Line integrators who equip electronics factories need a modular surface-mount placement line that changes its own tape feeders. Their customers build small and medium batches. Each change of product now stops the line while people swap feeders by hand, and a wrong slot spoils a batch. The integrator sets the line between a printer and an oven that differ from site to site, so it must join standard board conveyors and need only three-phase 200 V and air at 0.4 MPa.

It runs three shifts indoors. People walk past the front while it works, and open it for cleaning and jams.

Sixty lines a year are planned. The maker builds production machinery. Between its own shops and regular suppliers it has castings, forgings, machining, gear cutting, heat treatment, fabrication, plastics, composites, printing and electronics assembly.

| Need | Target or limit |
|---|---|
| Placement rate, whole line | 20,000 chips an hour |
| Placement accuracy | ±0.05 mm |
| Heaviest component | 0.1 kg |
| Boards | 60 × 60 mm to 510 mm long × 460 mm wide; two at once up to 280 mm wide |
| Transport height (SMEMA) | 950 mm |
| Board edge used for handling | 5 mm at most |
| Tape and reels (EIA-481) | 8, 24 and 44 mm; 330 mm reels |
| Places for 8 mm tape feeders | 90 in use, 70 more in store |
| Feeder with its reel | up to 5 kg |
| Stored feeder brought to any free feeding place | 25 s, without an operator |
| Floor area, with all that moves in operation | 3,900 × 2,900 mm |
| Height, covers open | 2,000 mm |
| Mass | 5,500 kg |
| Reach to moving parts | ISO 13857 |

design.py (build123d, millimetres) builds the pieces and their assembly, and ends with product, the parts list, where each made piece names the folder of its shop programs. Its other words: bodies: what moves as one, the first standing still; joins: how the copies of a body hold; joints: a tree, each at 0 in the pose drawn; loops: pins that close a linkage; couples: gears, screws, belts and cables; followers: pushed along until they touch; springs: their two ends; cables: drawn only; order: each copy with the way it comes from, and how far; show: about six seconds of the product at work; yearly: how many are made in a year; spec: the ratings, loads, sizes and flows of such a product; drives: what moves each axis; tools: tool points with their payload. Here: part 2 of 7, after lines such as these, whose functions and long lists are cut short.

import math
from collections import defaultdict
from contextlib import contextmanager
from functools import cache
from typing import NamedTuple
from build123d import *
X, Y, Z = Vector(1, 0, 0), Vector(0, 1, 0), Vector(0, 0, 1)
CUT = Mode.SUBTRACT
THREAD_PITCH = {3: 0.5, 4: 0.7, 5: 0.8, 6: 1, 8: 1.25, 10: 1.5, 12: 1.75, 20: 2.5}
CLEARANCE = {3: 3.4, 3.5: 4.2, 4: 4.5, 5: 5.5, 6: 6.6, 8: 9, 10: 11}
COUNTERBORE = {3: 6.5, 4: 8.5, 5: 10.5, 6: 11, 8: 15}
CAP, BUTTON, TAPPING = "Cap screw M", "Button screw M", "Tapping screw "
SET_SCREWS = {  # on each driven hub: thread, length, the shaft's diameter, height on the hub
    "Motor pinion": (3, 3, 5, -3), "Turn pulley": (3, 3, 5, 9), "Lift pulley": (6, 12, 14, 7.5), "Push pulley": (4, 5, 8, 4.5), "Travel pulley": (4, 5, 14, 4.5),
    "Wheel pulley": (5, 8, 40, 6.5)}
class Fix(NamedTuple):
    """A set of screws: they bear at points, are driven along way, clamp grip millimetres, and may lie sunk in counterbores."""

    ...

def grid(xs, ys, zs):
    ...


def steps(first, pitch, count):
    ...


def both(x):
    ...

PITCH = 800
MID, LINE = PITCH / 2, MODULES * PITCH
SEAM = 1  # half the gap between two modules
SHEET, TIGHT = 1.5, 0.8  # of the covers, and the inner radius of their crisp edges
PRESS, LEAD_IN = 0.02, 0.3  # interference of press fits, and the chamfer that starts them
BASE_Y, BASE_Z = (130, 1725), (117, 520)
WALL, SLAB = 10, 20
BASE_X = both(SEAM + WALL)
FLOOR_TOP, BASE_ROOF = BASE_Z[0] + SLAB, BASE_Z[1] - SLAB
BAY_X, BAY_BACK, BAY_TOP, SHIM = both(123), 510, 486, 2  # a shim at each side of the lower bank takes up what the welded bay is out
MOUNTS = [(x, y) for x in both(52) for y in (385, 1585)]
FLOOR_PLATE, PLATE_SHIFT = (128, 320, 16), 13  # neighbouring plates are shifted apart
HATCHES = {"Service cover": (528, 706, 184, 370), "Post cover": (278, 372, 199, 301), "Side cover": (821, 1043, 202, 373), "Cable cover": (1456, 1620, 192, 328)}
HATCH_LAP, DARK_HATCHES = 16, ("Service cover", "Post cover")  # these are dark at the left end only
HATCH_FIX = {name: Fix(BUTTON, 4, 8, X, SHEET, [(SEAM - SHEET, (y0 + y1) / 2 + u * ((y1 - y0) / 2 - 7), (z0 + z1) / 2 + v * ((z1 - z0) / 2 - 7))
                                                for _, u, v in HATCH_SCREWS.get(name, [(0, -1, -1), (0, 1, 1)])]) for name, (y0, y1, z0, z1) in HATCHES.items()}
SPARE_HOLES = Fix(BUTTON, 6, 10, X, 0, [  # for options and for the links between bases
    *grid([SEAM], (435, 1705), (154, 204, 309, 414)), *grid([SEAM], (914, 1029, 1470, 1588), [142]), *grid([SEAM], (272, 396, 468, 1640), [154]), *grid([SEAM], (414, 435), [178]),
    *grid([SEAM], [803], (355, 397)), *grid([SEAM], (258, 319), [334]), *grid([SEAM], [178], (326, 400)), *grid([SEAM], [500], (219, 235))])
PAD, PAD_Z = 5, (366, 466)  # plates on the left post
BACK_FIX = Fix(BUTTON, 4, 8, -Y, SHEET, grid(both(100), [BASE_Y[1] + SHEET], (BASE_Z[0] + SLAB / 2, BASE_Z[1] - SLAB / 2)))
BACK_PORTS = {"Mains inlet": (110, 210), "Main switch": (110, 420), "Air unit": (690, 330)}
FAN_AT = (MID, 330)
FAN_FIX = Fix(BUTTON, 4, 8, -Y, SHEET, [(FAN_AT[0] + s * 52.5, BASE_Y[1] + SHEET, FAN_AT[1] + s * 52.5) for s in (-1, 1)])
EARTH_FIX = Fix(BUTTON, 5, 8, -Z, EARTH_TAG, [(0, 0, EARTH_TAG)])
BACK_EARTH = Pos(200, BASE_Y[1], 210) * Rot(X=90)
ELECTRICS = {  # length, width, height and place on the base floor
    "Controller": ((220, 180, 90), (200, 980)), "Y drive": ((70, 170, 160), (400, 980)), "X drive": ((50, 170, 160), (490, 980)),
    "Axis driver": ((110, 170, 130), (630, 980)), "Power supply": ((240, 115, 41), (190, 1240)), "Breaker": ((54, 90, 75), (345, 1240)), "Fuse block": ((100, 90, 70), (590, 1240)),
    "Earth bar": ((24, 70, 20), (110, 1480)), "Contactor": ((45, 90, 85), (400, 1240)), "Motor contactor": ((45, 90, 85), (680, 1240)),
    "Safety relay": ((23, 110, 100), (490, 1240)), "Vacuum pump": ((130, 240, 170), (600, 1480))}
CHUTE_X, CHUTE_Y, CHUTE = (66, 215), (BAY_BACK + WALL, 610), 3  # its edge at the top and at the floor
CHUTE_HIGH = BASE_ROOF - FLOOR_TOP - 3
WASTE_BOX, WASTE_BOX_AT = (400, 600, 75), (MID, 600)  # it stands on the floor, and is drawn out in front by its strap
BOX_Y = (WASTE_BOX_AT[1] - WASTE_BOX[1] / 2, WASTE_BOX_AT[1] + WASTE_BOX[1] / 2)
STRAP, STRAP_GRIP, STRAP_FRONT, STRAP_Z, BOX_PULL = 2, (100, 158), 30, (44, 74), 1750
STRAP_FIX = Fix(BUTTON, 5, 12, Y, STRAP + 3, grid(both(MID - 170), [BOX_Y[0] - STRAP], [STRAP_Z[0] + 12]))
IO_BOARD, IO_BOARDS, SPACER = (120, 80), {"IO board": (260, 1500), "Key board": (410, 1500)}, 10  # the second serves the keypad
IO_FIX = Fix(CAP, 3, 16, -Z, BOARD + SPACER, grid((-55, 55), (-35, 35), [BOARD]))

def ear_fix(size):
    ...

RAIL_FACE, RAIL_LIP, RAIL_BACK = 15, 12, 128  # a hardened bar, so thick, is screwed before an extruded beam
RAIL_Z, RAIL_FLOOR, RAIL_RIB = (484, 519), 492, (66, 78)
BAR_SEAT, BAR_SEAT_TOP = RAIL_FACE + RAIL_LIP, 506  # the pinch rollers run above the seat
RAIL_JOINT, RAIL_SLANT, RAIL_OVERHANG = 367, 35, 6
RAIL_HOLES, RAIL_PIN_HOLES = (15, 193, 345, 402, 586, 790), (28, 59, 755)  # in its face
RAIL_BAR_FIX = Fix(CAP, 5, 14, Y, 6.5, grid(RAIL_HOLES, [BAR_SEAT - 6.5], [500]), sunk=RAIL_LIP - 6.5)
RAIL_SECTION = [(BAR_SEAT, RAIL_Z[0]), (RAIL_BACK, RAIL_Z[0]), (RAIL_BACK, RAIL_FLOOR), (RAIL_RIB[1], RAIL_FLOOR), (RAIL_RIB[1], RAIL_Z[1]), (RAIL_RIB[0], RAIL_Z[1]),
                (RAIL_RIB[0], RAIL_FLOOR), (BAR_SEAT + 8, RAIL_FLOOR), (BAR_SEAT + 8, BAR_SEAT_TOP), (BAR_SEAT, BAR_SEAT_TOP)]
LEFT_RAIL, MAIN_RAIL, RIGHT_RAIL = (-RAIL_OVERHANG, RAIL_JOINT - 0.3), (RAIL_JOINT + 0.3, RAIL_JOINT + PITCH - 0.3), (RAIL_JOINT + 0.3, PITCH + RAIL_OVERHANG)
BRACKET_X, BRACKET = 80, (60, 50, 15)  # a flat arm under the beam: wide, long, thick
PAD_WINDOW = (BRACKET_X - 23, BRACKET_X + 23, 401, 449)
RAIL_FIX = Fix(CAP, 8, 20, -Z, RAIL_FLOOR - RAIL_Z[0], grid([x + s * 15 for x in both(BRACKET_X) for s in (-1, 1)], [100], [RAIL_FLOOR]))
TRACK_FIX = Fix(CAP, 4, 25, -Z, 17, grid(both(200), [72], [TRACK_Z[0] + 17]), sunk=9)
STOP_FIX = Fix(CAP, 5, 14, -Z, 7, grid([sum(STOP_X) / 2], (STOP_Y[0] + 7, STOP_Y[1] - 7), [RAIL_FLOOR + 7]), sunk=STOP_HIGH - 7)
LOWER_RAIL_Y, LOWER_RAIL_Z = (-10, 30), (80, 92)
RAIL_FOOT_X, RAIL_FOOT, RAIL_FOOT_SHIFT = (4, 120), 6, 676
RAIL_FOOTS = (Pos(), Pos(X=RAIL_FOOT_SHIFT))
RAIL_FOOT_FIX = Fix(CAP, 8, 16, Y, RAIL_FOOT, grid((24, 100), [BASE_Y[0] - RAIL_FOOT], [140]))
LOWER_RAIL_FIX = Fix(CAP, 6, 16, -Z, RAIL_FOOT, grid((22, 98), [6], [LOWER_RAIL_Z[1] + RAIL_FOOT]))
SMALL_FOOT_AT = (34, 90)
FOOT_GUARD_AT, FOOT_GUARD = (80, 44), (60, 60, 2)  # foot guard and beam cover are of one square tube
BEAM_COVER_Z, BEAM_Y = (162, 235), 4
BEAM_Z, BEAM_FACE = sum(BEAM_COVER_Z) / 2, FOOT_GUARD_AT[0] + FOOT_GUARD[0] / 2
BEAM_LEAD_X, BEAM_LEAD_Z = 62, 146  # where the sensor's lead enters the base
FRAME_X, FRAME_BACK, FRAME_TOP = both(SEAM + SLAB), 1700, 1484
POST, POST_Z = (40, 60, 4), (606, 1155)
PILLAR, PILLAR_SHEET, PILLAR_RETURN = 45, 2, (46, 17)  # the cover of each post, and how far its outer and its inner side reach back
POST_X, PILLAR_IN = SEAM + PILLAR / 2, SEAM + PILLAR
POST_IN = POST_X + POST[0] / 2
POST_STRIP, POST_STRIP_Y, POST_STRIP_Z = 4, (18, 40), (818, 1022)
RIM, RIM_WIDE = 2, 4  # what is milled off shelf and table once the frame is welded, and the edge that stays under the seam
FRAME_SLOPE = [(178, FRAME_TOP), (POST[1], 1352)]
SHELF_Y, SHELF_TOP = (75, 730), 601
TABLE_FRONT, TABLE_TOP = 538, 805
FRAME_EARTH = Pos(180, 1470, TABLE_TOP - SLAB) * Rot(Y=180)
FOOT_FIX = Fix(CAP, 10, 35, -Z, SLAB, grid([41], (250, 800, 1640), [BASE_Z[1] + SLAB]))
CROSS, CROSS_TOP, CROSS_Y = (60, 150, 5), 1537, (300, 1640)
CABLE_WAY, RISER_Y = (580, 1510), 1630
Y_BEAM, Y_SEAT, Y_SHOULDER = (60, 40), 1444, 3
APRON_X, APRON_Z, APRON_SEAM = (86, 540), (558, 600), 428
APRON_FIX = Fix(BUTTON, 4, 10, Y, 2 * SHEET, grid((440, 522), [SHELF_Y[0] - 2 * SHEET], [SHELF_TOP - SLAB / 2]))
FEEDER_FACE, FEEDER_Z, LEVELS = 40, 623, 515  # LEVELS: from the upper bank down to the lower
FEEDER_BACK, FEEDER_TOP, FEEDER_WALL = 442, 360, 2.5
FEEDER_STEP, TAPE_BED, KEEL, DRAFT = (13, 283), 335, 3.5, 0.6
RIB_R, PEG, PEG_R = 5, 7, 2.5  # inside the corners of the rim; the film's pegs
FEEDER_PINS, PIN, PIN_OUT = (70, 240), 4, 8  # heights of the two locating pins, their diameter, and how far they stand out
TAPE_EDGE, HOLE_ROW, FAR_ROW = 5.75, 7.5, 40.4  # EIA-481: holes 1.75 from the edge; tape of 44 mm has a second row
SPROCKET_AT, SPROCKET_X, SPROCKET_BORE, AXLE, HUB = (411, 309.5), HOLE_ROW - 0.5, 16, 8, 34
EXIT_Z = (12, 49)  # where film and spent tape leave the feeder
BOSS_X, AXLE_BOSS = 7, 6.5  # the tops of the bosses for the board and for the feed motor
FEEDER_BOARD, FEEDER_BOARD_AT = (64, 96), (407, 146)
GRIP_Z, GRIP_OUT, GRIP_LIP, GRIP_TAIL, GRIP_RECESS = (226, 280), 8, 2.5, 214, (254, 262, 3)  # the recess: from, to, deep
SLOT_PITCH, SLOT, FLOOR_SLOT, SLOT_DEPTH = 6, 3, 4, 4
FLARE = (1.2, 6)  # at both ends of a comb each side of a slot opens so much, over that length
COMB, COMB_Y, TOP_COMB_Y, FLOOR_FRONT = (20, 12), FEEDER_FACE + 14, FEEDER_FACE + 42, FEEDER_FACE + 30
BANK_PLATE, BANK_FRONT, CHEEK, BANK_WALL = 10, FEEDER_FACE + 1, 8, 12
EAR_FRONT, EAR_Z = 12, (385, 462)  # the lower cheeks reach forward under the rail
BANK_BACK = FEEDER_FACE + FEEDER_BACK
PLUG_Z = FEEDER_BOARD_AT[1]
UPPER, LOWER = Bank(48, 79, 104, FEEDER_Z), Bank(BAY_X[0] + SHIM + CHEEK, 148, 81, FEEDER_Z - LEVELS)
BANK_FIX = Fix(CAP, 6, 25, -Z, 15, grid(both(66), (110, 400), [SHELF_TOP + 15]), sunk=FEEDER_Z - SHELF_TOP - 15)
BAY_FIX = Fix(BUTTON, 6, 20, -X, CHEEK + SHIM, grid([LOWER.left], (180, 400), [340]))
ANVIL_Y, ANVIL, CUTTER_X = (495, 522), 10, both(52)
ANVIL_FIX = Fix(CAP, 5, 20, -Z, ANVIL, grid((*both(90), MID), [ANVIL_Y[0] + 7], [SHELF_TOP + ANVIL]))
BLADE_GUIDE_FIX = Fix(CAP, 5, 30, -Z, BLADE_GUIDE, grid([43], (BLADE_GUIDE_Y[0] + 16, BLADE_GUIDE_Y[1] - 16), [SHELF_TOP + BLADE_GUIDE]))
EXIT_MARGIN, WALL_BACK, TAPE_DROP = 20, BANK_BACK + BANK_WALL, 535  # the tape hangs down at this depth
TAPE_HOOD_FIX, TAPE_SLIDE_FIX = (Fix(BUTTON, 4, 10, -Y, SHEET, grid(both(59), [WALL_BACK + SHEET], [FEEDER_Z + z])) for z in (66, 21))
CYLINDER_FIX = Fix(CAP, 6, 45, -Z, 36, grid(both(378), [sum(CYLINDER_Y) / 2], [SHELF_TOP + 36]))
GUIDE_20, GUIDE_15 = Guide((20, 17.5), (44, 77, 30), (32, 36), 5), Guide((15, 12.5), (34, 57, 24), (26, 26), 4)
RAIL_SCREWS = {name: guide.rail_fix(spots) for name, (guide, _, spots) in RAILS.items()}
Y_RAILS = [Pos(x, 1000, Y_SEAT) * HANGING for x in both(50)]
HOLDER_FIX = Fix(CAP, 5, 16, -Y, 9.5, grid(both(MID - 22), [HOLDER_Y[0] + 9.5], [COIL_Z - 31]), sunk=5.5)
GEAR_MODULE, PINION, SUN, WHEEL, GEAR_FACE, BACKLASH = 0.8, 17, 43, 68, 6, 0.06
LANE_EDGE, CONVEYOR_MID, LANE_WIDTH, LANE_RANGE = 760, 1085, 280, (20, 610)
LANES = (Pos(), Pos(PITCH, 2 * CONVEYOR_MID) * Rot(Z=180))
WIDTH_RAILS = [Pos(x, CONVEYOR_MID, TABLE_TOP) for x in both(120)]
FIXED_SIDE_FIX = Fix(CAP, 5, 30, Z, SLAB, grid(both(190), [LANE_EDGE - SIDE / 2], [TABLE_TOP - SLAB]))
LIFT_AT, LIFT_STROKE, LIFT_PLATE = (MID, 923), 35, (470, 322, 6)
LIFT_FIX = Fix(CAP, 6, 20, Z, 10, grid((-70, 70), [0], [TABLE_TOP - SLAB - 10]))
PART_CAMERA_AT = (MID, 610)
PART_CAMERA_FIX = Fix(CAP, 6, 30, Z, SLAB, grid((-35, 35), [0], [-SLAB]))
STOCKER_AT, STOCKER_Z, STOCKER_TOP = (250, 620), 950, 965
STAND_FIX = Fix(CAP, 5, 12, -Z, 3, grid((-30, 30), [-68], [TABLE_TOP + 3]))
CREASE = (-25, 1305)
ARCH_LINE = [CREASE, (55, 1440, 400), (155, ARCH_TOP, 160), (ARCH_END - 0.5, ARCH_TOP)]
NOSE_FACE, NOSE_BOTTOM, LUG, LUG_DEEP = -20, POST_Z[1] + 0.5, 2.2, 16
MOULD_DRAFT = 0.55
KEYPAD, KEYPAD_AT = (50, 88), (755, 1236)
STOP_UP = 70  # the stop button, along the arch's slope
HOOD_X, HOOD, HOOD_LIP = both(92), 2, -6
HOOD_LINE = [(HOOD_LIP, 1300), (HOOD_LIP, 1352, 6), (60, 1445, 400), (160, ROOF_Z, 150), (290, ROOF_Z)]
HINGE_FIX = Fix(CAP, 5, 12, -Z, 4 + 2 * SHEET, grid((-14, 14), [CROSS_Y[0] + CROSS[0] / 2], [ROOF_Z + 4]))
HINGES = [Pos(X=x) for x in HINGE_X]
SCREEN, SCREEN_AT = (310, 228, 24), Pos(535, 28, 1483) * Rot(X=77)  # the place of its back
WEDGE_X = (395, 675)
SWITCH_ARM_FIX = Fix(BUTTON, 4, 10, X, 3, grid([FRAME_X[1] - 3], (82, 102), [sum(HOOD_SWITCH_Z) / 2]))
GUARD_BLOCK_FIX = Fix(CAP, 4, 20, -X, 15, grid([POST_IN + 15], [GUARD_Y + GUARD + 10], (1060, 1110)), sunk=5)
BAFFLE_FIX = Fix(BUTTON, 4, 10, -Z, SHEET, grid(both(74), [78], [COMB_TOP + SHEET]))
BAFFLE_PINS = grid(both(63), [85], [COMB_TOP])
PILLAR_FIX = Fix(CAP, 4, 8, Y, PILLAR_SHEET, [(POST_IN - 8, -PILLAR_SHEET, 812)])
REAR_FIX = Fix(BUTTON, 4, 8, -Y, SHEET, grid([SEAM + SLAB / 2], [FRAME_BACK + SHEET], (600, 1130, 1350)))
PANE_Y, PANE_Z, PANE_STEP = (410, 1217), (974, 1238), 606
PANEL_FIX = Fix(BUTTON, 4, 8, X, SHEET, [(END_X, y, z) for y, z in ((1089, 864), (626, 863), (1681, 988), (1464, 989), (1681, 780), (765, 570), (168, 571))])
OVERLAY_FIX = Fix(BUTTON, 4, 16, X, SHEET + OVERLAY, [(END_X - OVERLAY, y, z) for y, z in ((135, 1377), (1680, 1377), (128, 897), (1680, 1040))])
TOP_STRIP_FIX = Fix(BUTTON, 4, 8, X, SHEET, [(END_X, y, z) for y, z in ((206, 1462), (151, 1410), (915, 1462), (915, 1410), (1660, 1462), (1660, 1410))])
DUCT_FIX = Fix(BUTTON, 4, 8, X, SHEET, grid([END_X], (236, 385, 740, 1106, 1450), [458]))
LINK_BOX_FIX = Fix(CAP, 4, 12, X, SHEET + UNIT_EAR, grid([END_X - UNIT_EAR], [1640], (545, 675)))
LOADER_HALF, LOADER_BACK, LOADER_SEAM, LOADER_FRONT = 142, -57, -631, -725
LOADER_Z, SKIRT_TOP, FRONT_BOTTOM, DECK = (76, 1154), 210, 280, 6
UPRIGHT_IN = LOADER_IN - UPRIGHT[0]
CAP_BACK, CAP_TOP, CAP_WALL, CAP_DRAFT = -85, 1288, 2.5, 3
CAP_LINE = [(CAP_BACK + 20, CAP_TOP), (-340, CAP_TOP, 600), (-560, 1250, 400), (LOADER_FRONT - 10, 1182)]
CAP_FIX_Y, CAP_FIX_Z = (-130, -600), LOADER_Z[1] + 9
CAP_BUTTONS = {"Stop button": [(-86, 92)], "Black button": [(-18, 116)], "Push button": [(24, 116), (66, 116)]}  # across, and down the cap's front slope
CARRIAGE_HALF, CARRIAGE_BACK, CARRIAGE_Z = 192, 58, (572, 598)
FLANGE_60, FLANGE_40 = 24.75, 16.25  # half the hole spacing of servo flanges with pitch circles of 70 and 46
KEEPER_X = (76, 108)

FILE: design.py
KEEPER_FIX = Fix(CAP, 5, 12, Z, 3, grid((KEEPER_X[0] + 8, KEEPER_X[1] - 8), [-8], [CARRIAGE_Z[0] - 3]))
ENCODER_Y, ENCODER_PINION, POSITION_BELT = 47, 32, (RAIL_RIB[0] - 3, BAR_SEAT_TOP + 2, RAIL_Z[1] - 1)
ENCODER_FIX = Fix(CAP, 3, 25, -Z, 20, grid((-13, 13), [ENCODER_Y], [CARRIAGE_Z[0] + 20]), sunk=6)
PICKUP_X = (-CARRIAGE_HALF, -135)
PICKUPS = (Pos(), Pos(X=-sum(PICKUP_X)))  # at either end of the line, and over each gap in the track, one of the two is wholly coupled
PICKUP_FIX = Fix(CAP, 4, 25, -Z, 20, grid((-180, -150), [40], [CARRIAGE_Z[0] + 20]), sunk=6)

# Lift and transfer unit, drawn at the upper level
LIFT_WALL_X = UPRIGHT_IN - 8
TRANSFER_X = (LIFT_WALL_X - GUIDE_15.block[2] - 8, LIFT_WALL_X - GUIDE_15.block[2])
TRANSFER_Y, TRANSFER_Z = (-704, -72), (FEEDER_Z - 10, 900)
UPRIGHT_GUIDE = Plane(origin=(0, 0, 0), x_dir=-Y, z_dir=-X).location
LEVEL_GUIDE = Plane(origin=(0, 0, 0), x_dir=Z, z_dir=-X).location
LIFT_RAIL_Y = (-150, -410)
LIFT_RAILS = [Pos(LIFT_WALL_X, y, 505) * UPRIGHT_GUIDE for y in LIFT_RAIL_Y]
LIFT_BLOCKS = [[Pos(LIFT_WALL_X, y, z) * UPRIGHT_GUIDE for z in (665, 855)] for y in LIFT_RAIL_Y]
LIFT_BLOCK_FIX = GUIDE_15.block_fix(8, 3.5, sunk=4.5).at(*LIFT_BLOCKS[0], *LIFT_BLOCKS[1])
LIFT_BELT_Y, LIFT_BELT_X, LIFT_PULLEY_Z, LIFT_PULLEY_D, TOOTHED = -280, (88, 103), (118, 1070), 46.6, 2
LIFT_BRACKET_X = (75, 85)
LIFT_MOTOR_FIX = Fix(CAP, 5, 12, -X, 4.5, grid([LIFT_BRACKET_X[0] + 4.5], *(steps(middle - FLANGE_60, 2 * FLANGE_60, 2) for middle in (LIFT_BELT_Y, LIFT_PULLEY_Z[1]))), sunk=5.5)
LIFT_STRAND = LIFT_BELT_Y - (LIFT_PULLEY_D + TOOTHED) / 2
LIFT_CLAMP_FIX = Fix(CAP, 4, 16, X, 8, grid([TRANSFER_X[0]], [LIFT_STRAND - 10], (710, 735)))
LANE_X, PUSH_STROKE, CLAW_STROKE = -20, 561, 12  # the widest feeder ends at x = 37, and the push belt begins at 41; drawn in, a feeder's pins pass before the travel belt
HELD_FACE = FEEDER_FACE - PUSH_STROKE
TRAY, TRAY_Y, TRAY_FLARE = 105, (-560, -84), (3, 25)
TRAYS = (Pos(), Pos(0, sum(TRAY_Y), 2 * FEEDER_Z + FEEDER_TOP + 0.5) * Rot(X=180))  # the second hangs over the feeder, and guides its top keel
TRAY_FIX = Fix(CAP, 4, 12, -X, 3.5, grid([TRANSFER_X[0] + 3.5], steps(sum(TRAY_Y) / 2 - 200, 200, 3), [FEEDER_Z - 5]), sunk=4.5)
PUSH_Z = 800
PUSH_RAIL, PUSH_BLOCK = Pos(TRANSFER_X[0], -388, PUSH_Z) * LEVEL_GUIDE, Pos(TRANSFER_X[0], -670, PUSH_Z) * LEVEL_GUIDE
ARM_X = (TRANSFER_X[0] - GUIDE_15.block[2] - 8, TRANSFER_X[0] - GUIDE_15.block[2])
ARM_Z = (778, 838)
PUSH_BLOCK_FIX = GUIDE_15.block_fix(12, 8).at(PUSH_BLOCK)
PUSH_BELT_X, PUSH_PULLEY_Y, PUSH_PULLEY_D, PUSH_BELT_Z = 54, (-694, -88), 22.2, (846, 855)
PUSH_STRAND = PUSH_BELT_X - (PUSH_PULLEY_D + TOOTHED) / 2
PUSH_BRACKET_Z = (862, 874)
PUSH_BRACKETS = [Pos(Y=y) for y in PUSH_PULLEY_Y]
TRAVEL_MOTOR_LONG, PUSH_MOTOR_LONG = 190, 130  # with their gearboxes
PUSH_BRACKET_FIX = Fix(CAP, 4, 12, -X, 3.5, grid([TRANSFER_X[0] + 3.5], (-8, 8), [sum(PUSH_BRACKET_Z) / 2 - 1]), sunk=4.5)
PUSH_MOTOR_FIX = Fix(BUTTON, 4, 20, Z, 12, [(PUSH_BELT_X + s * FLANGE_40, s * FLANGE_40, PUSH_BRACKET_Z[0]) for s in (-1, 1)])
PUSH_CLAMP_Y = -671
PUSH_CLAMP_FIX = Fix(CAP, 3, 16, X, 8, grid([ARM_X[0] - 8], (PUSH_CLAMP_Y - 4, PUSH_CLAMP_Y + 4), [829]))
HAND_Y, HAND_NOSE_X, HAND_TIP = (HELD_FACE - 88, HELD_FACE - 50), (LANE_X - 6, LANE_X + 30), HELD_FACE - 22  # only the nose goes in between the pillars
HAND_FIX = Fix(CAP, 5, 16, -X, 8, grid([ARM_X[1]], (HAND_Y[0] + 9, HAND_Y[1] - 9), [818]))
CLAW_MOTOR_FIX = Fix(CAP, 4, 25, Z, 18, grid((LANE_X + 4, LANE_X + 20), [HAND_TIP - 14], [ARM_Z[1] - 18]), sunk=12)
CLAW_FACE, CLAW_LIP, CLAW_SLOT = HELD_FACE - 17, HELD_FACE - GRIP_OUT + GRIP_LIP / 2, (4, 8.5)
CLAW_FIX = Fix(CAP, 3, 10, -Y, 5, grid((LANE_X + 7, LANE_X + 17), [CLAW_FACE + 5], [FEEDER_Z + GRIP_Z[1] + 8]), sunk=10.5)

# ---------------------------------------------------------------- Materials and finishes
STEEL, DC01, STAINLESS, C45 = "mild steel S235", "steel DC01", "stainless steel 304", "steel C45"
ALU, ALU_SHEET, ALU_PROFILE, ALU_CAST = "aluminium 6061-T6", "aluminium 5052-H32", "aluminium 6063-T6", "aluminium A380"
WHITE, PALE, GREY, SILVER, BLACK = "#e8e8e4 paint", "#d8dade paint", "#b2b2b8 paint", "#9496a0 paint", "#29292c paint"
BRIGHT, ZINC, DARK, SMOKED = "aluminium", "zinc steel", "black plastic", "#3a3d44 plastic"


# ================================================================ Drawing aids
PIECES, MAKERS = {}, {}
threads_drawn = []


def piece_name(make):
    return make.__name__[5:].replace("_", " ").capitalize().replace("Io ", "IO ")


def made(material, finish, **words):
    """Lists the piece that the function draws as made in the shop."""
    def listed(make):
        PIECES[piece_name(make)] = {"folder": make.__name__[5:], "material": material, "finish": finish, **words}
        MAKERS[piece_name(make)] = cache(make)
        return make
    return listed


def buy(name, make, sold_as, finish, grams=None, material="steel", **words):
    """Lists a bought piece, with the threads that are drawn on it."""
    PIECES[name] = {"bought": sold_as, "finish": finish, **({"grams": grams, "material": material} if grams else {}), **words}

    def draw():
        threads_drawn.clear()
        part = make()
        if threads_drawn:
            PIECES[name]["threads"] = list(threads_drawn)
        return part
    MAKERS[name] = cache(draw)


def bought(*terms, **words):
    def listed(make):
        buy(piece_name(make), make, *terms, **words)
        return make
    return listed


def side(x):
    """A plane for sketches in (y, z); extrusions run toward +x."""
    return Plane.YZ.offset(x)


def behind(y):
    """A plane for sketches in (x, z); extrusions run from it toward the front."""
    return Plane.XZ.offset(-y)


def level(z):
    return Plane.XY.offset(z)


def rect(u0, u1, v0, v1, r=0, mode=Mode.ADD):
    with Locations(((u0 + u1) / 2, (v0 + v1) / 2)):
        if r:
            RectangleRounded(abs(u1 - u0), abs(v1 - v0), r, mode=mode)
        else:
            Rectangle(abs(u1 - u0), abs(v1 - v0), mode=mode)


def window(u0, u1, v0, v1, r=0):
    rect(u0, u1, v0, v1, r, CUT)


def holes(d, *spots):
    with Locations(*spots):
        Circle(d / 2, mode=CUT)


def outline(*corners, mode=Mode.ADD):
    """A closed outline through corners (u, v) or (u, v, radius)."""
    spots, ends, edges = [Vector(*c[:2]) for c in corners], [], []
    for k, corner in enumerate(corners):
        here = spots[k]
        back, on = (spots[k - 1] - here).normalized(), (spots[(k + 1) % len(spots)] - here).normalized()
        radius, half = corner[2] if len(corner) > 2 else 0, math.radians(back.get_angle(on)) / 2
        reach = radius / math.tan(half)
        ends.append((here + back * reach, here + (back + on).normalized() * (radius / math.sin(half) - radius) if radius else None, here + on * reach))
    for k, (start, crown, end) in enumerate(ends):
        edges.append(Edge.make_line(ends[k - 1][2], start))
        if crown is not None:
            edges.append(Edge.make_three_point_arc(start, crown, end))
    face = Face(Wire(edges))
    add(face if face.normal_at().Z > 0 else -face, mode=mode)


def beside(line, by):
    """A line of corners moved to its left."""
    spots = [Vector(*c[:2]) for c in line]
    ways = [(b - a).normalized() for a, b in zip(spots, spots[1:])]
    moved = []
    for corner, here, before, after in zip(line, spots, ways[:1] + ways, ways + ways[-1:]):
        left = Z.cross(before + after).normalized()
        spot = here + left * (by / left.dot(Z.cross(before)))
        radius = corner[2] - math.copysign(1, before.cross(after).Z) * by if any(corner[2:]) else 0
        moved.append((spot.X, spot.Y, radius))
    return moved


def bent(thick, line, radius):
    """The line along the right side of a folded sheet. Corners without a radius of their own get this inner bend radius."""
    spots, corners = [Vector(*c[:2]) for c in line], list(line)
    for k in range(1, len(line) - 1):
        if len(line[k]) == 2:
            turns_left = (spots[k] - spots[k - 1]).cross(spots[k + 1] - spots[k]).Z > 0
            corners[k] = (*line[k], radius + thick * turns_left)
    return corners


def folded(thick, *line, radius=None):
    """The section of folded sheet that lies left of the line."""
    corners = bent(thick, line, radius or thick)
    outline(*corners, *reversed(beside(corners, thick)))


def box_section(u, v, wide, high, wall):
    rect(u - wide / 2, u + wide / 2, v - high / 2, v + high / 2, 1.5 * wall)
    window(u - wide / 2 + wall, u + wide / 2 - wall, v - high / 2 + wall, v + high / 2 - wall, 0.5 * wall)


def belt_loop(thick, *wheels):
    """A closed belt round wheels (u, v, diameter), listed anticlockwise."""
    for grow, mode in ((thick, Mode.ADD), (0, CUT)):
        centres, radii, runs, edges = [Vector(u, v) for u, v, _ in wheels], [d / 2 + grow for *_, d in wheels], [], []
        for k in range(len(wheels)):
            n = (k + 1) % len(wheels)
            span = centres[n] - centres[k]
            out = span.normalized().rotate(Axis.Z, -math.degrees(math.acos((radii[k] - radii[n]) / span.length)))
            runs.append((centres[k] + out * radii[k], centres[n] + out * radii[n]))
        for k, (start, end) in enumerate(runs):
            edges += [Edge.make_tangent_arc(runs[k - 1][1], runs[k - 1][1] - runs[k - 1][0], start), Edge.make_line(start, end)]
        add(Face(Wire(edges)), mode=mode)


def teeth(count):
    """The outline of an involute spur gear, 20 degrees, with a tooth on +x."""
    pitch_r, pressure = GEAR_MODULE * count / 2, math.radians(20)
    base, root, tip = pitch_r * math.cos(pressure), pitch_r - 1.25 * GEAR_MODULE, pitch_r + GEAR_MODULE

    def flank(r, middle, hand):
        roll = math.acos(min(base / r, 1))
        half = (math.pi * GEAR_MODULE / 2 - BACKLASH) / (2 * pitch_r) + math.tan(pressure) - pressure - math.tan(roll) + roll
        return Vector(r * math.cos(middle + hand * half), r * math.sin(middle + hand * half))
    edges, start = [], max(base, root)
    for middle in steps(0, math.tau / count, count):
        rise, fall = ([flank(r, middle, hand) for r in (root, start, (start + tip) / 2, tip)] for hand in (-1, 1))
        edges += [Edge.make_three_point_arc(*rise[1:]), Edge.make_line(rise[3], fall[3]), Edge.make_three_point_arc(*fall[:0:-1])]
        edges.append(Edge.make_line(fall[0], flank(root, middle + math.tau / count, -1)))
        if start > root:
            edges += [Edge.make_line(*rise[:2]), Edge.make_line(fall[1], fall[0])]
    add(Face(Wire(edges)))


def meshing(angle, wheel):
    """How a pinion is turned that meshes with a wheel of so many teeth, at this angle from its middle."""
    return Rot(Z=angle + 180 - 180 / PINION + angle * wheel / PINION)


def block(x0, x1, y0, y1, z0, z1, mode=Mode.ADD):
    with Locations(((x0 + x1) / 2, (y0 + y1) / 2, (z0 + z1) / 2)):
        Box(abs(x1 - x0), abs(y1 - y0), abs(z1 - z0), mode=mode)


def pocket(plane, depth, *sides, r=0):
    with BuildSketch(plane) as shape:
        rect(*sides, r)
    extrude(shape.sketch, amount=depth, mode=CUT)


def rod(d, way, length, *starts, mode=Mode.ADD):
    with Locations(*(Plane(origin=start, z_dir=way).location for start in starts)):
        Cylinder(d / 2, length, align=(Align.CENTER, Align.CENTER, Align.MIN), mode=mode)


def bore(d, way, length, *starts):
    rod(d, way, length, *starts, mode=CUT)


def seat(d, way, depth, *starts):
    """Bores that something is fitted into, with a lead-in."""
    bore(d, way, depth, *starts)
    with Locations(*(Plane(origin=start, z_dir=way).location for start in starts)):
        Cone(d / 2 + LEAD_IN, d / 2, LEAD_IN, align=(Align.CENTER, Align.CENTER, Align.MIN), mode=CUT)


def turned(*corners):
    """A body of revolution about z through corners (diameter, z)."""
    with BuildSketch(Plane.XZ) as section:
        outline(*((c[0] / 2, *c[1:]) for c in corners))
    revolve(section.sketch, Axis.Z)


def note_thread(male, d, way, length, start, pitch=None):
    threads_drawn.append({"male": male, "d": d, "pitch": pitch or THREAD_PITCH[d], "from": tuple(Vector(start)), "to": tuple(Vector(start) + way * length)})


def stud(d, way, length, start=(0, 0, 0), pitch=None):
    rod(d, way, length, start)
    note_thread(True, d, way, length, start, pitch)


def thread(d, way, depth, *starts, blind=False, pitch=None):
    """Tapped holes; under a blind thread the core hole runs on for three pitches."""
    bore(d, way, depth, *starts)
    if blind:
        bore(round(d - THREAD_PITCH[d], 1), way, depth + 3 * THREAD_PITCH[d], *starts)
    for start in starts:
        note_thread(False, d, way, depth, start, pitch)


def set_screw_hole(piece, outside):
    d, _, shaft, z = SET_SCREWS[piece]
    thread(d, -X, (outside - shaft) / 2 + 1, (outside / 2, 0, z))


def clear(*fixes):
    """Clearance holes and counterbores for the screws."""
    for fix in fixes:
        bore(CLEARANCE[fix.d], fix.way, fix.grip, *fix.points)
        if fix.sunk:
            bore(COUNTERBORE[fix.d], -fix.way, fix.sunk, *fix.points)


def tap(*fixes, through=None):
    """The threads that the screws go into: blind, or through a wall of that thickness."""
    for fix in fixes:
        mouths = [Vector(point) + fix.way * fix.grip for point in fix.points]
        if fix.kind == TAPPING:
            bore(0.8 * fix.d, fix.way, fix.length - fix.grip + 2, *mouths)
        else:
            thread(fix.d, fix.way, through or math.ceil(fix.length - fix.grip + 1.5 * THREAD_PITCH[fix.d]), *mouths, blind=not through)


def on_slope(start, end, along, x):
    """A place on the line from start to end in (y, z), its z axis standing on the line's upper side."""
    way = (Vector(0, *end[:2]) - Vector(0, *start[:2])).normalized()
    out = X.cross(way)
    return Plane(origin=Vector(x, *start[:2]) + way * along, x_dir=X, z_dir=out if out.Z > 0 else -out).location


def drafted(draw, x0, x1, bottom):
    """Keeps what lies between two drafted walls, which stand at x0 and x1 where they leave the tool last."""
    with BuildSketch(Plane(draw).offset(bottom)) as walls:
        rect(x0, x1, -500, 500)
    extrude(walls.sketch, amount=300, taper=MOULD_DRAFT, mode=Mode.INTERSECT)


def port(d, depth, *places):
    """Holes down the z axes of these places."""
    for place in places:
        bore(d, -Plane(place).z_dir, depth + 1, (place * Pos(Z=1)).position)


STOP_PLACE = on_slope(CREASE, ARCH_LINE[1], STOP_UP, KEYPAD_AT[0])
ARCH_DRAW, WEDGE_DRAW = on_slope(*FRAME_SLOPE[::-1], 0, 0), on_slope(HOOD_LINE[2], HOOD_LINE[3], 48, 0)  # these mouldings leave their tools along z
ARCH_FIX = Fix(BUTTON, 4, 8, -X, LUG + 0.25, grid([FRAME_X[0] + LUG + 0.25], (20, 157), [-8])).at(ARCH_DRAW)
WEDGE_FACE = [tuple((SCREEN_AT * Pos(Y=v)).position)[1:] for v in (-104, 88)]
WELLS = (WEDGE_X[0] + 24, WEDGE_X[1] - 24)
WEDGE_FIX = Fix(TAPPING, 3.5, 13, Z, HOOD, grid(WELLS, [0], [-HOOD])).at(WEDGE_DRAW)
CAP_PLACES = {name: [on_slope(CAP_LINE[2], CAP_LINE[3], along, x) for x, along in spots] for name, spots in CAP_BUTTONS.items()}
CAP_IN = (CAP_FIX_Z - LOADER_Z[1]) * math.tan(math.radians(CAP_DRAFT))
CAP_BAR_HALF = LOADER_HALF - CAP_WALL - 2 * CAP_IN
CAP_FIX = Fix(BUTTON, 4, 12, X, LOADER_HALF - CAP_IN + 0.13 - CAP_BAR_HALF, grid([-LOADER_HALF + CAP_IN - 0.13], CAP_FIX_Y, [CAP_FIX_Z]))
ACROSS = Rot(Y=90) * Rot(Z=90)  # turns a part's z along the line and its x toward the rear
FEEDER_BOARD_PLACE = Pos(BOSS_X, *FEEDER_BOARD_AT) * ACROSS
FEED_PLACE = Pos(SPROCKET_X, *SPROCKET_AT) * ACROSS
SPROCKETS = (Pos(Z=1) * Rot(X=180), Pos(Z=FAR_ROW))  # on the hub; only wide tape has the second


# ================================================================ Base
@made(STEEL, GREY)
def make_base_side():
    with BuildPart() as p:
        with BuildSketch(side(SEAM)):
            rect(*BASE_Y, *BASE_Z)
            for y0, y1, z0, z1 in HATCHES.values():
                window(y0 + HATCH_LAP, y1 - HATCH_LAP, z0 + HATCH_LAP, z1 - HATCH_LAP, 10)
        extrude(amount=WALL)
        tap(*HATCH_FIX.values(), DUCT_FIX, SPARE_HOLES, through=WALL)
    return p.part


@made(STEEL, GREY)
def make_base_floor():
    with BuildPart() as p:
        with BuildSketch(level(BASE_Z[0])):
            rect(*BASE_X, BASE_Y[0] + WALL, BASE_Y[1])
            window(*BAY_X, 0, BAY_BACK)
            window(*both(CHUTE_X[1]), CHUTE_Y[0] + 2, CHUTE_Y[1], 10)
        extrude(amount=SLAB)
        thread(20, Z, SLAB, *((x, y, BASE_Z[0]) for x, y in MOUNTS))
        tap(*(ear_fix(size).at(Pos(*spot, FLOOR_TOP)) for size, spot in ELECTRICS.values()), IO_FIX.at(*(Pos(*at, FLOOR_TOP + SPACER) for at in IO_BOARDS.values())))
        tap(BACK_FIX._replace(points=BACK_FIX.points[0::2]))
    return p.part


@made(STEEL, GREY)
def make_chute_side():
    with BuildPart() as p:
        block(-CHUTE, 0, *CHUTE_Y, 0, math.hypot(CHUTE_X[1] - CHUTE_X[0], CHUTE_HIGH) - 1)
    return p.part


@made(STEEL, GREY)
def make_chute_back():
    top, foot = (x - 2 * CHUTE for x in CHUTE_X)
    with BuildPart() as p:
        with BuildSketch(behind(CHUTE_Y[1] + CHUTE)):
            outline((foot, FLOOR_TOP), (PITCH - foot, FLOOR_TOP), (PITCH - top, BASE_ROOF - 1), (top, BASE_ROOF - 1))
        extrude(amount=CHUTE)
    return p.part


@made(STEEL, GREY)
def make_base_top():
    with BuildPart() as p:
        with BuildSketch(level(BASE_ROOF)):
            rect(*BASE_X, BASE_Y[0] + WALL, BASE_Y[1])
            window(*both(70), BAY_BACK + WALL + 2, 830, 20)  # waste tape falls through
            window(*both(70), 870, 1685, 20)
            window(*both(150), 190, 450, 20)
        extrude(amount=SLAB)
        tap(FOOT_FIX, FOOT_FIX.mirrored(), through=SLAB)
        tap(BACK_FIX._replace(points=BACK_FIX.points[1::2]))
    return p.part

@made(STEEL, GREY)
def make_base_front():
    """A portal: two posts with cable windows, and the bay of the lower bank between them."""
    with BuildPart() as p:
        with BuildSketch(behind(BASE_Y[0] + WALL)):
            rect(*BASE_X, *BASE_Z)
            window(*BAY_X, 0, BAY_TOP)
            window(PAD_WINDOW[0] + 8, PAD_WINDOW[1] - 8, PAD_WINDOW[2] + 8, PAD_WINDOW[3] - 6, 5)
            holes(10, *((x, BEAM_LEAD_Z) for x in both(BEAM_LEAD_X)))
            window(56, 106, 290, 326, 10)
            window(64, 98, 190, 222, 10)
            window(712, 772, 252, 369, 10)
            holes(12, (80, 355))
            holes(8, (56, 355), (104, 355), (56, 262), (104, 262))
        extrude(amount=WALL)
        tap(RAIL_FOOT_FIX.at(*RAIL_FOOTS), through=WALL)
    return p.part


@made(STEEL, GREY)
def make_bay_wall():
    with BuildPart() as p:
        with BuildSketch(side(BAY_X[0] - WALL)):
            rect(BASE_Y[0] + WALL, BAY_BACK, FLOOR_TOP, BASE_ROOF)
            window(220, 360, 200, 440, 20)
            window(BAY_BACK - 16, BAY_BACK + 10, LOWER.z + PLUG_Z - 12, LOWER.z + PLUG_Z + 12, 5)
        extrude(amount=WALL)
        tap(BAY_FIX, through=WALL)
    return p.part


@made(DC01, ZINC)
def make_bay_shim():
    """Slid in beside the lower bank. It is cut in several thicknesses, and the one that fills the gap is taken."""
    _, y, z = BAY_FIX.points[-1]
    with BuildPart() as p:
        with BuildSketch(side(BAY_X[0])):
            rect(BASE_Y[0], y + 20, z - 15, z + 15, 3)
        extrude(amount=SHIM)
        clear(BAY_FIX)
    return p.part


@made(STEEL, GREY)
def make_box_stop():
    """Stops the waste box where it stands under the chute."""
    with BuildPart() as p:
        block(*both(MID - 30), BOX_Y[1], BOX_Y[1] + 8, 40, BASE_Z[0])
    return p.part


@made(DC01, BLACK)
def make_pull_strap():
    """A bow that brings two grips for the waste box to the front, under the lower rail."""
    edge, bend, root = MID - WASTE_BOX[0] / 2, STRAP_FRONT + 20, BOX_Y[0] - 40
    with BuildPart() as p:
        with BuildSketch(side(STRAP_GRIP[0])):
            folded(STRAP, (BOX_Y[0], STRAP_Z[0]), (BOX_Y[0], STRAP_Z[1]), (STRAP_FRONT, STRAP_Z[1]), (STRAP_FRONT, STRAP_Z[0] + 6), radius=STRAP / 2)
        extrude(amount=PITCH - 2 * STRAP_GRIP[0])
        with BuildSketch():
            arm = [(edge, BOX_Y[0]), (edge, root), (STRAP_GRIP[0], bend), (STRAP_GRIP[0], 0), (STRAP_GRIP[1], 0), (STRAP_GRIP[1], bend), (edge + 58, root)]
            outline(*arm, *((PITCH - x, y) for x, y in reversed(arm)))
        extrude(amount=STRAP_Z[1], mode=Mode.INTERSECT)
        clear(STRAP_FIX)
    return p.part


@made(STEEL, GREY)
def make_bulkhead():
    with BuildPart() as p:
        with BuildSketch(behind(BAY_BACK + WALL)):
            rect(*BASE_X, FLOOR_TOP, BASE_ROOF)
            for x in both(60):
                window(x - 30, x + 30, 180, 300, 15)
        extrude(amount=WALL)
    return p.part


@made(STEEL, GREY)
def make_rail_bracket():
    wide, long, thick = BRACKET
    with BuildPart() as p:
        block(BRACKET_X - wide / 2, BRACKET_X + wide / 2, BASE_Y[0] - long, BASE_Y[0], RAIL_Z[0] - thick, RAIL_Z[0])
        tap(RAIL_FIX._replace(points=RAIL_FIX.points[:2]), through=thick)
    return p.part


@made(STEEL, GREY)
def make_post_pad():
    with BuildPart() as p:
        with BuildSketch(behind(BASE_Y[0])):
            rect(6, 42, *PAD_Z, 2)
            holes(7, (18, 451), (18, 423), (15, 376), (33, 376))
        extrude(amount=PAD)
    return p.part


@made(STEEL, GREY)
def make_bracket_pad():
    """Stiffens the post round its upper opening."""
    with BuildPart() as p:
        with BuildSketch(behind(BASE_Y[0])):
            rect(BRACKET_X - 29, BRACKET_X + 29, PAD_Z[0] + 4, PAD_Z[1], 8)
            window(*PAD_WINDOW, 6)
            holes(6, *((BRACKET_X + s * x, z) for s in (-1, 1) for x, z in ((13, 390), (20, 380))))
        extrude(amount=PAD)
    return p.part


@made(DC01, GREY)
def make_base_back():
    with BuildPart() as p:
        with BuildSketch(behind(BASE_Y[1] + SHEET)):
            rect(*both(SEAM), *BASE_Z, 3)
            holes(22.5, *BACK_PORTS.values())
            holes(CLEARANCE[5], (BACK_EARTH.position.X, BACK_EARTH.position.Z))
            with Locations(FAN_AT), GridLocations(12, 1, 8, 1):
                SlotOverall(84, 7, rotation=90, mode=CUT)
        extrude(amount=SHEET)
        clear(BACK_FIX, FAN_FIX)
    return p.part


@made(STEEL, "#4a4644 paint")
def make_floor_plate():
    with BuildPart() as p:
        with BuildSketch():
            RectangleRounded(*FLOOR_PLATE[:2], 4)
        extrude(amount=FLOOR_PLATE[2])
        thread(8, -Z, FLOOR_PLATE[2], *grid((0, -PLATE_SHIFT), [0], [FLOOR_PLATE[2]]))
    return p.part


# ================================================================ Loader rails
def main_rail(start, end, joints):
    """A length of the bar that the rollers run on, cut slantwise at its joints so that they pass them smoothly."""
    slant = math.tan(math.radians(RAIL_SLANT)) * (RAIL_Z[1] - RAIL_Z[0]) / 2
    lean = [slant * joint for joint in joints]
    with BuildPart() as p:
        with BuildSketch(behind(BAR_SEAT)):
            outline((start - lean[0], RAIL_Z[0]), (end - lean[1], RAIL_Z[0]), (end + lean[1], RAIL_Z[1]), (start + lean[0], RAIL_Z[1]))
        extrude(amount=RAIL_LIP)
        clear(RAIL_BAR_FIX.at(Pos(), Pos(X=PITCH)))
        bore(4, Y, 6, *((x + shift, RAIL_FACE, sum(RAIL_Z) / 2 + s * 8) for shift in (0, PITCH) for x in RAIL_PIN_HOLES for s in (-1, 1)))
    return p.part


@made(ALU_PROFILE, BRIGHT)
def make_rail_beam():
    """One to a base. The bars reach from the middle of one beam to the middle of the next, and so bridge their joints."""
    with BuildPart() as p:
        with BuildSketch(side(0.5)):
            outline(*RAIL_SECTION)
        extrude(amount=PITCH - 1)
        clear(RAIL_FIX)
        tap(TRACK_FIX)
        tap(RAIL_BAR_FIX, STOP_FIX, STOP_FIX.mirrored(), through=RAIL_FLOOR - RAIL_Z[0])
    return p.part


@made(C45, "steel")
def make_main_rail():
    return main_rail(*MAIN_RAIL, (True, True))


@made(C45, "steel")
def make_left_rail_end():
    return main_rail(*LEFT_RAIL, (False, True))


@made(C45, "steel")
def make_right_rail_end():
    return main_rail(*RIGHT_RAIL, (True, False))


@made(STEEL, ZINC)
def make_lower_rail():
    with BuildPart() as p:
        block(*both(0.5), *LOWER_RAIL_Y, *LOWER_RAIL_Z)
        tap(LOWER_RAIL_FIX.at(*RAIL_FOOTS), through=LOWER_RAIL_Z[1] - LOWER_RAIL_Z[0])
    return p.part


@made(STEEL, ZINC)
def make_rail_foot():
    with BuildPart() as p:
        with BuildSketch(side(RAIL_FOOT_X[0])):
            folded(RAIL_FOOT, (-6, LOWER_RAIL_Z[1]), (BASE_Y[0], LOWER_RAIL_Z[1]), (BASE_Y[0], 160), radius=8)
        extrude(amount=RAIL_FOOT_X[1] - RAIL_FOOT_X[0])
        clear(RAIL_FOOT_FIX, LOWER_RAIL_FIX)
        bore(10, -Y, RAIL_FOOT, (BEAM_LEAD_X, BASE_Y[0], BEAM_LEAD_Z))
        thread(12, Z, RAIL_FOOT, (*SMALL_FOOT_AT, LOWER_RAIL_Z[1]))
    return p.part


@made(STEEL, ZINC)
def make_foot_guard():
    (x, y), foot = FOOT_GUARD_AT, LOWER_RAIL_Z[1] + RAIL_FOOT
    with BuildPart() as p:
        with BuildSketch(level(foot)):
            box_section(x, y, *FOOT_GUARD)
        extrude(amount=BEAM_COVER_Z[0] - foot)
        bore(10, -Y, FOOT_GUARD[2], (x, y + FOOT_GUARD[1] / 2, BEAM_LEAD_Z))
    return p.part


@made(STEEL, ZINC)
def make_beam_cover():
    """Stands on the foot guard, and carries one end of the light beam that finds a feeder which stands out of the lower bank."""
    with BuildPart() as p:
        with BuildSketch(level(BEAM_COVER_Z[0])):
            box_section(FOOT_GUARD_AT[0], BEAM_Y, *FOOT_GUARD)
        extrude(amount=BEAM_COVER_Z[1] - BEAM_COVER_Z[0])
        bore(12.5, -X, FOOT_GUARD[2], (BEAM_FACE, BEAM_Y, BEAM_Z))
    return p.part


# ================================================================ Module frame
@made(STEEL, "#626368 paint")
def make_side_frame():
    with BuildPart() as p:
        with BuildSketch(side(SEAM)):
            outline((150, BASE_Z[1]), (FRAME_BACK, BASE_Z[1]), (FRAME_BACK, FRAME_TOP), *FRAME_SLOPE, (POST[1], SHELF_TOP), (150, SHELF_TOP))
            window(PANE_Y[0] + 10, 1435, 905, 1385, 25)  # boards pass through
            window(800, 1600, 595, 745, 25)
            window(170, 370, 660, 1280, 25)
            window(1500, 1620, 860, 1340, 25)
        extrude(amount=SLAB)
        tap(PANEL_FIX, OVERLAY_FIX, TOP_STRIP_FIX, LINK_BOX_FIX, ARCH_FIX, SWITCH_ARM_FIX.mirrored(), through=SLAB)
        tap(REAR_FIX)
    return p.part


@made(STEEL, "#8a8b88 paint")
def make_post():
    """One piece serves both sides: it is tapped in both side walls, and near either edge of its front."""
    with BuildPart() as p:
        with BuildSketch(level(POST_Z[0])):
            box_section(POST_X, POST[1] / 2, *POST)
        extrude(amount=POST_Z[1] - POST_Z[0])
        tap(GUARD_BLOCK_FIX, GUARD_BLOCK_FIX.mirrored(POST_X), PILLAR_FIX, PILLAR_FIX.mirrored(POST_X), through=POST[2])
    return p.part


@made(STEEL, GREY)
def make_post_strip():
    """A raised step on the post's inner side, which sweeps back under the guard."""
    (y0, y1), (z0, z1) = POST_STRIP_Y, POST_STRIP_Z
    with BuildPart() as p:
        with BuildSketch(side(POST_IN)):
            outline((y0, z0), (y1, z0), (y1, z1 - 18, 22), (POST[1] - 7, z1 - 3), (POST[1] - 7, z1), (y0, z1))
        extrude(amount=POST_STRIP)
    return p.part


def pillar(right):
    """The post's white cover. Its inner side ends short, and steps down to the post."""
    x0, x1 = (x + PITCH - 2 * POST_X if right else x for x in (SEAM + PILLAR_SHEET, PILLAR_IN - PILLAR_SHEET))
    left_return, right_return = PILLAR_RETURN[::-1] if right else PILLAR_RETURN
    with BuildPart() as p:
        with BuildSketch(level(POST_Z[0])):
            folded(PILLAR_SHEET, (x1, right_return), (x1, 0), (x0, 0), (x0, left_return))
        extrude(amount=POST_Z[1] - POST_Z[0])
        clear(PILLAR_FIX.mirrored() if right else PILLAR_FIX)
    return p.part


@made(DC01, WHITE)
def make_left_pillar():
    return pillar(False)


@made(DC01, WHITE)
def make_right_pillar():
    return pillar(True)


@made(STEEL, GREY)
def make_frame_foot():
    with BuildPart() as p:
        block(FRAME_X[0], FRAME_X[0] + 40, 160, FRAME_BACK - 10, BASE_Z[1], BASE_Z[1] + SLAB)
        clear(FOOT_FIX)
    return p.part


def milled_flat(top):
    """The field between the rims of a welded plate."""
    block(*both(FRAME_X[0] + RIM_WIDE), 0, FRAME_BACK, top, top + RIM, CUT)


@made(STEEL, GREY)
def make_shelf():
    """Carries the upper bank and the tape cutter. Its top is milled flat in the welded frame, and stays bare."""
    with BuildPart() as p:
        with BuildSketch(level(SHELF_TOP - SLAB)):
            rect(*FRAME_X, *SHELF_Y)
            window(*both(60), ANVIL_Y[1], ANVIL_Y[1] + 33, 10)
            window(*both(130), 150, 440, 20)
            holes(22, *((x, FOOT_FIX.points[0][1]) for x in both(FOOT_FIX.points[0][0] + 2)))
        extrude(amount=SLAB + RIM)
        milled_flat(SHELF_TOP)
        tap(BANK_FIX, CYLINDER_FIX, BLADE_GUIDE_FIX, BLADE_GUIDE_FIX.mirrored(), through=SLAB)
        tap(ANVIL_FIX, APRON_FIX)
    return p.part


@made(STEEL, "#55565c paint")
def make_table():
    """Carries the conveyors and the part camera. Its top is milled flat in the welded frame, and stays bare."""
    with BuildPart() as p:
        with BuildSketch(level(TABLE_TOP - SLAB)):
            rect(*FRAME_X, TABLE_FRONT, FRAME_BACK)
            window(*both(130), 1500, 1660, 20)
            window(520, 700, TABLE_FRONT + 18, 670, 20)
            for y in (LIFT_AT[1], 2 * CONVEYOR_MID - LIFT_AT[1]):
                window(MID - 56, MID + 56, y - 23, y + 23, 6)
            holes(22, *((x, y) for x in both(FOOT_FIX.points[0][0] + 2) for _, y, _ in FOOT_FIX.points[1:]))
            holes(24, PART_CAMERA_AT)
        extrude(amount=SLAB + RIM)
        milled_flat(TABLE_TOP)
        clear(FIXED_SIDE_FIX.at(*LANES), PART_CAMERA_FIX.at(Pos(*PART_CAMERA_AT, TABLE_TOP)))
        tap(RAIL_SCREWS["X rail"].at(*WIDTH_RAILS), STAND_FIX.at(Pos(*STOCKER_AT)), LIFT_FIX.at(*(lane * Pos(*LIFT_AT) for lane in LANES)), EARTH_FIX.at(FRAME_EARTH))
    return p.part


@made(STEEL, GREY)
def make_y_beam():
    """Seat, shoulder and threads for the rail are cut in both beams in one set-up, once the frame is welded; they stay bare."""
    ends, edge = (CROSS_Y[0] + CROSS[0], CROSS_Y[1]), Y_RAILS[0].position.X - GUIDE_20.rail[0] / 2
    with BuildPart() as p:
        block(FRAME_X[0], FRAME_X[0] + Y_BEAM[0], *ends, Y_SEAT - Y_SHOULDER, Y_SEAT + Y_BEAM[1])
        block(edge, FRAME_X[0] + Y_BEAM[0], *ends, Y_SEAT - Y_SHOULDER, Y_SEAT, CUT)
        tap(RAIL_SCREWS["Y rail"].at(Y_RAILS[0]))
    return p.part


@made(STEEL, GREY)
def make_cross_beam():
    with BuildPart() as p:
        with BuildSketch(side(FRAME_X[0])):
            box_section(CROSS_Y[0] + CROSS[0] / 2, CROSS_TOP - CROSS[1] / 2, *CROSS)
        extrude(amount=FRAME_X[1] - FRAME_X[0])
        bore(25, Y, CROSS[0], (CABLE_WAY[0], CROSS_Y[0], CABLE_WAY[1]))
        tap(HINGE_FIX.at(*HINGES), HOLDER_FIX, through=CROSS[2])
    return p.part


@made(STAINLESS, "#dcd8d4 paint")
def make_apron():
    with BuildPart() as p:
        with BuildSketch(behind(SHELF_Y[0])):
            rect(*APRON_X, *APRON_Z, 2)
            holes(26, (245, sum(APRON_Z) / 2))
            window(300, 345, APRON_Z[1] - 14, APRON_Z[1] + 5, 2)
        extrude(amount=SHEET)
        clear(APRON_FIX)
    return p.part


@made(STAINLESS, "#dcd8d4 paint")
def make_apron_plate():
    with BuildPart() as p:
        with BuildSketch(behind(SHELF_Y[0] - SHEET)):
            rect(APRON_SEAM, APRON_X[1], *APRON_Z, 2)
        extrude(amount=SHEET)
        clear(APRON_FIX)
    return p.part


# ================================================================ Feeder banks
def bank_plate(bank):
    """Behind the front comb it bears the feeders over their whole length, and leads their keels in its slots."""
    bottom = bank.floor - BANK_PLATE
    slot = ((-FLOOR_SLOT / 2, 0), (-FLOOR_SLOT / 2, -SLOT_DEPTH), (FLOOR_SLOT / 2, -SLOT_DEPTH), (FLOOR_SLOT / 2, 0))
    with BuildPart() as p:
        with BuildSketch(behind(WALL_BACK)):
            outline((bank.left, bottom), (bank.left, bank.z), *((x + u, bank.z + z) for x in bank.slots for u, z in slot), (PITCH - bank.left, bank.z), (PITCH - bank.left, bottom))
        extrude(amount=WALL_BACK - FLOOR_FRONT)
        block(*both(bank.left), BANK_FRONT, FLOOR_FRONT, bottom, bank.floor)
        tap(bank.comb_fix.at(bank.front_comb), through=BANK_PLATE)
        tap(bank.plate_fix, bank.plate_fix.mirrored())
        if bank is UPPER:
            clear(BANK_FIX)
    return p.part


def slot_plan(x, y0, y1, flare):
    """A keel's slot that opens at both ends."""
    out, long = flare
    flank = [(SLOT / 2 + out, y0), (SLOT / 2, y0 + long), (SLOT / 2, y1 - long), (SLOT / 2 + out, y1)]
    outline(*((x + u, y) for u, y in flank), *((x - u, y) for u, y in reversed(flank)))


def comb(bank):
    """Slots for the feeders' keels, at half the slot pitch of 12 mm."""
    with BuildSketch() as slot:
        slot_plan(0, -COMB[0] / 2, COMB[0] / 2, FLARE)
    with BuildPart() as p:
        block(*both(bank.left), -COMB[0] / 2, COMB[0] / 2, -COMB[1], 0)
        with BuildSketch(), Locations(*((x, 0) for x in bank.slots)):
            add(slot.sketch)
        extrude(amount=-SLOT_DEPTH, mode=CUT)
        clear(bank.comb_fix)
        tap(*(fix.at(bank.top_comb.inverse()) for fix in (bank.top_fix, bank.top_fix.mirrored())))
        if bank is UPPER:
            tap(BAFFLE_FIX.at(bank.top_comb.inverse()), through=COMB[1])
            bore(PIN, Z, COMB[1], *((bank.top_comb.inverse() * Pos(at)).position for at in BAFFLE_PINS))
    return p.part


def bank_wall(bank):
    """Film and spent tape leave by the window. Where parts are picked, upright slots hold the feeders' pins to 0.02 each way; the lower bank only stores, and has plain grooves."""
    deep = PIN_OUT + 1
    with BuildPart() as p:
        with BuildSketch(behind(WALL_BACK)):
            rect(*both(bank.left), bank.z, bank.z + 275)
            window(*both(bank.left + EXIT_MARGIN), bank.z + EXIT_Z[0], bank.z + EXIT_Z[1], 3)
            holes(10, (MID, bank.z + PLUG_Z))
        extrude(amount=BANK_WALL)
        for z, wide in [(PLUG_Z, 20.2)] + [(pin, 2 * PIN) for pin in FEEDER_PINS if bank is LOWER]:
            block(*both(bank.left), BANK_BACK, BANK_BACK + deep, bank.z + z - wide / 2, bank.z + z + wide / 2, CUT)
        if bank is UPPER:
            with BuildSketch(behind(BANK_BACK + deep)), Locations(*((x + SLOT_PITCH, bank.z + z) for x in bank.slots for z in FEEDER_PINS)):
                SlotOverall(PIN + 2, PIN, rotation=90)
            extrude(amount=deep, mode=CUT)
            tap(TAPE_HOOD_FIX, TAPE_SLIDE_FIX, through=BANK_WALL)
        tap(bank.wall_fix, bank.wall_fix.mirrored())
        tap(bank.socket_fix, through=3)
    return p.part


def cheek(bank, right):
    bottom, top, back = bank.floor - BANK_PLATE, bank.z + FEEDER_TOP + 14, WALL_BACK + 1
    with BuildPart() as p:
        with BuildSketch(side(PITCH - bank.left if right else bank.left - CHEEK)):
            if bank is UPPER:
                outline((POST[1] + 1, bottom), (back, bottom), (back, bank.z + 290), (430, top, 20), (POST[1] + 1, top))
            else:
                outline((FLOOR_FRONT - 2, bottom), (back, bottom), (back, bank.z + 290), (430, top), (FLOOR_FRONT - 2, top), (FLOOR_FRONT - 2, EAR_Z[1], 3), (EAR_FRONT, EAR_Z[1], 3), (EAR_FRONT, EAR_Z[0], 3),
                        (BASE_Y[0], EAR_Z[0], 8), (BASE_Y[0], bank.z + 4, 8), (FLOOR_FRONT - 2, bank.z + 4))
        extrude(amount=CHEEK)
        fixes = [bank.plate_fix, bank.wall_fix, bank.top_fix] + [BAY_FIX] * (bank is LOWER)
        clear(*(fix.mirrored() if right else fix for fix in fixes))
    return p.part


@made(ALU, BRIGHT)
def make_upper_bank_plate():
    return bank_plate(UPPER)


@made(ALU, BRIGHT)
def make_lower_bank_plate():
    return bank_plate(LOWER)


@made(ALU, BRIGHT)
def make_upper_comb():
    return comb(UPPER)


@made(ALU, BRIGHT)
def make_lower_comb():
    return comb(LOWER)


@made(ALU, BLACK)
def make_upper_bank_wall():
    return bank_wall(UPPER)


@made(ALU, BLACK)
def make_lower_bank_wall():
    return bank_wall(LOWER)


@made(ALU, BLACK)
def make_upper_left_cheek():
    return cheek(UPPER, False)


@made(ALU, BLACK)
def make_upper_right_cheek():
    return cheek(UPPER, True)


@made(ALU, BLACK)
def make_lower_left_cheek():
    return cheek(LOWER, False)


@made(ALU, BLACK)
def make_lower_right_cheek():
    return cheek(LOWER, True)


# ================================================================ Feeder
def on_wall(corners, deep):
    """Raises an outline in (y, z) from the feeder's wall: drafted first, then rounded."""
    with BuildPart(mode=Mode.PRIVATE) as raised:
        with BuildSketch() as plan:
            outline(*(corner[:2] for corner in corners))
        extrude(plan.sketch, amount=deep - 1 - FEEDER_WALL)
        draft(raised.faces().sort_by(Axis.Z)[1:-1], Plane.XY, DRAFT)
        for y, z, radius in sorted((corner for corner in corners if any(corner[2:])), key=lambda corner: corner[2]):
            upright = raised.edges().filter_by(lambda edge: abs(edge.tangent_at().Z) > 0.9)
            fillet(upright.sort_by_distance((y, z, 0))[0], radius)
    add(Pos(X=1 + FEEDER_WALL) * ACROSS * raised.part)


def rib(line, deep):
    """A rib left of the line."""
    corners = bent(FEEDER_WALL, line, RIB_R)
    on_wall([*corners, *reversed(beside(corners, FEEDER_WALL))], deep)
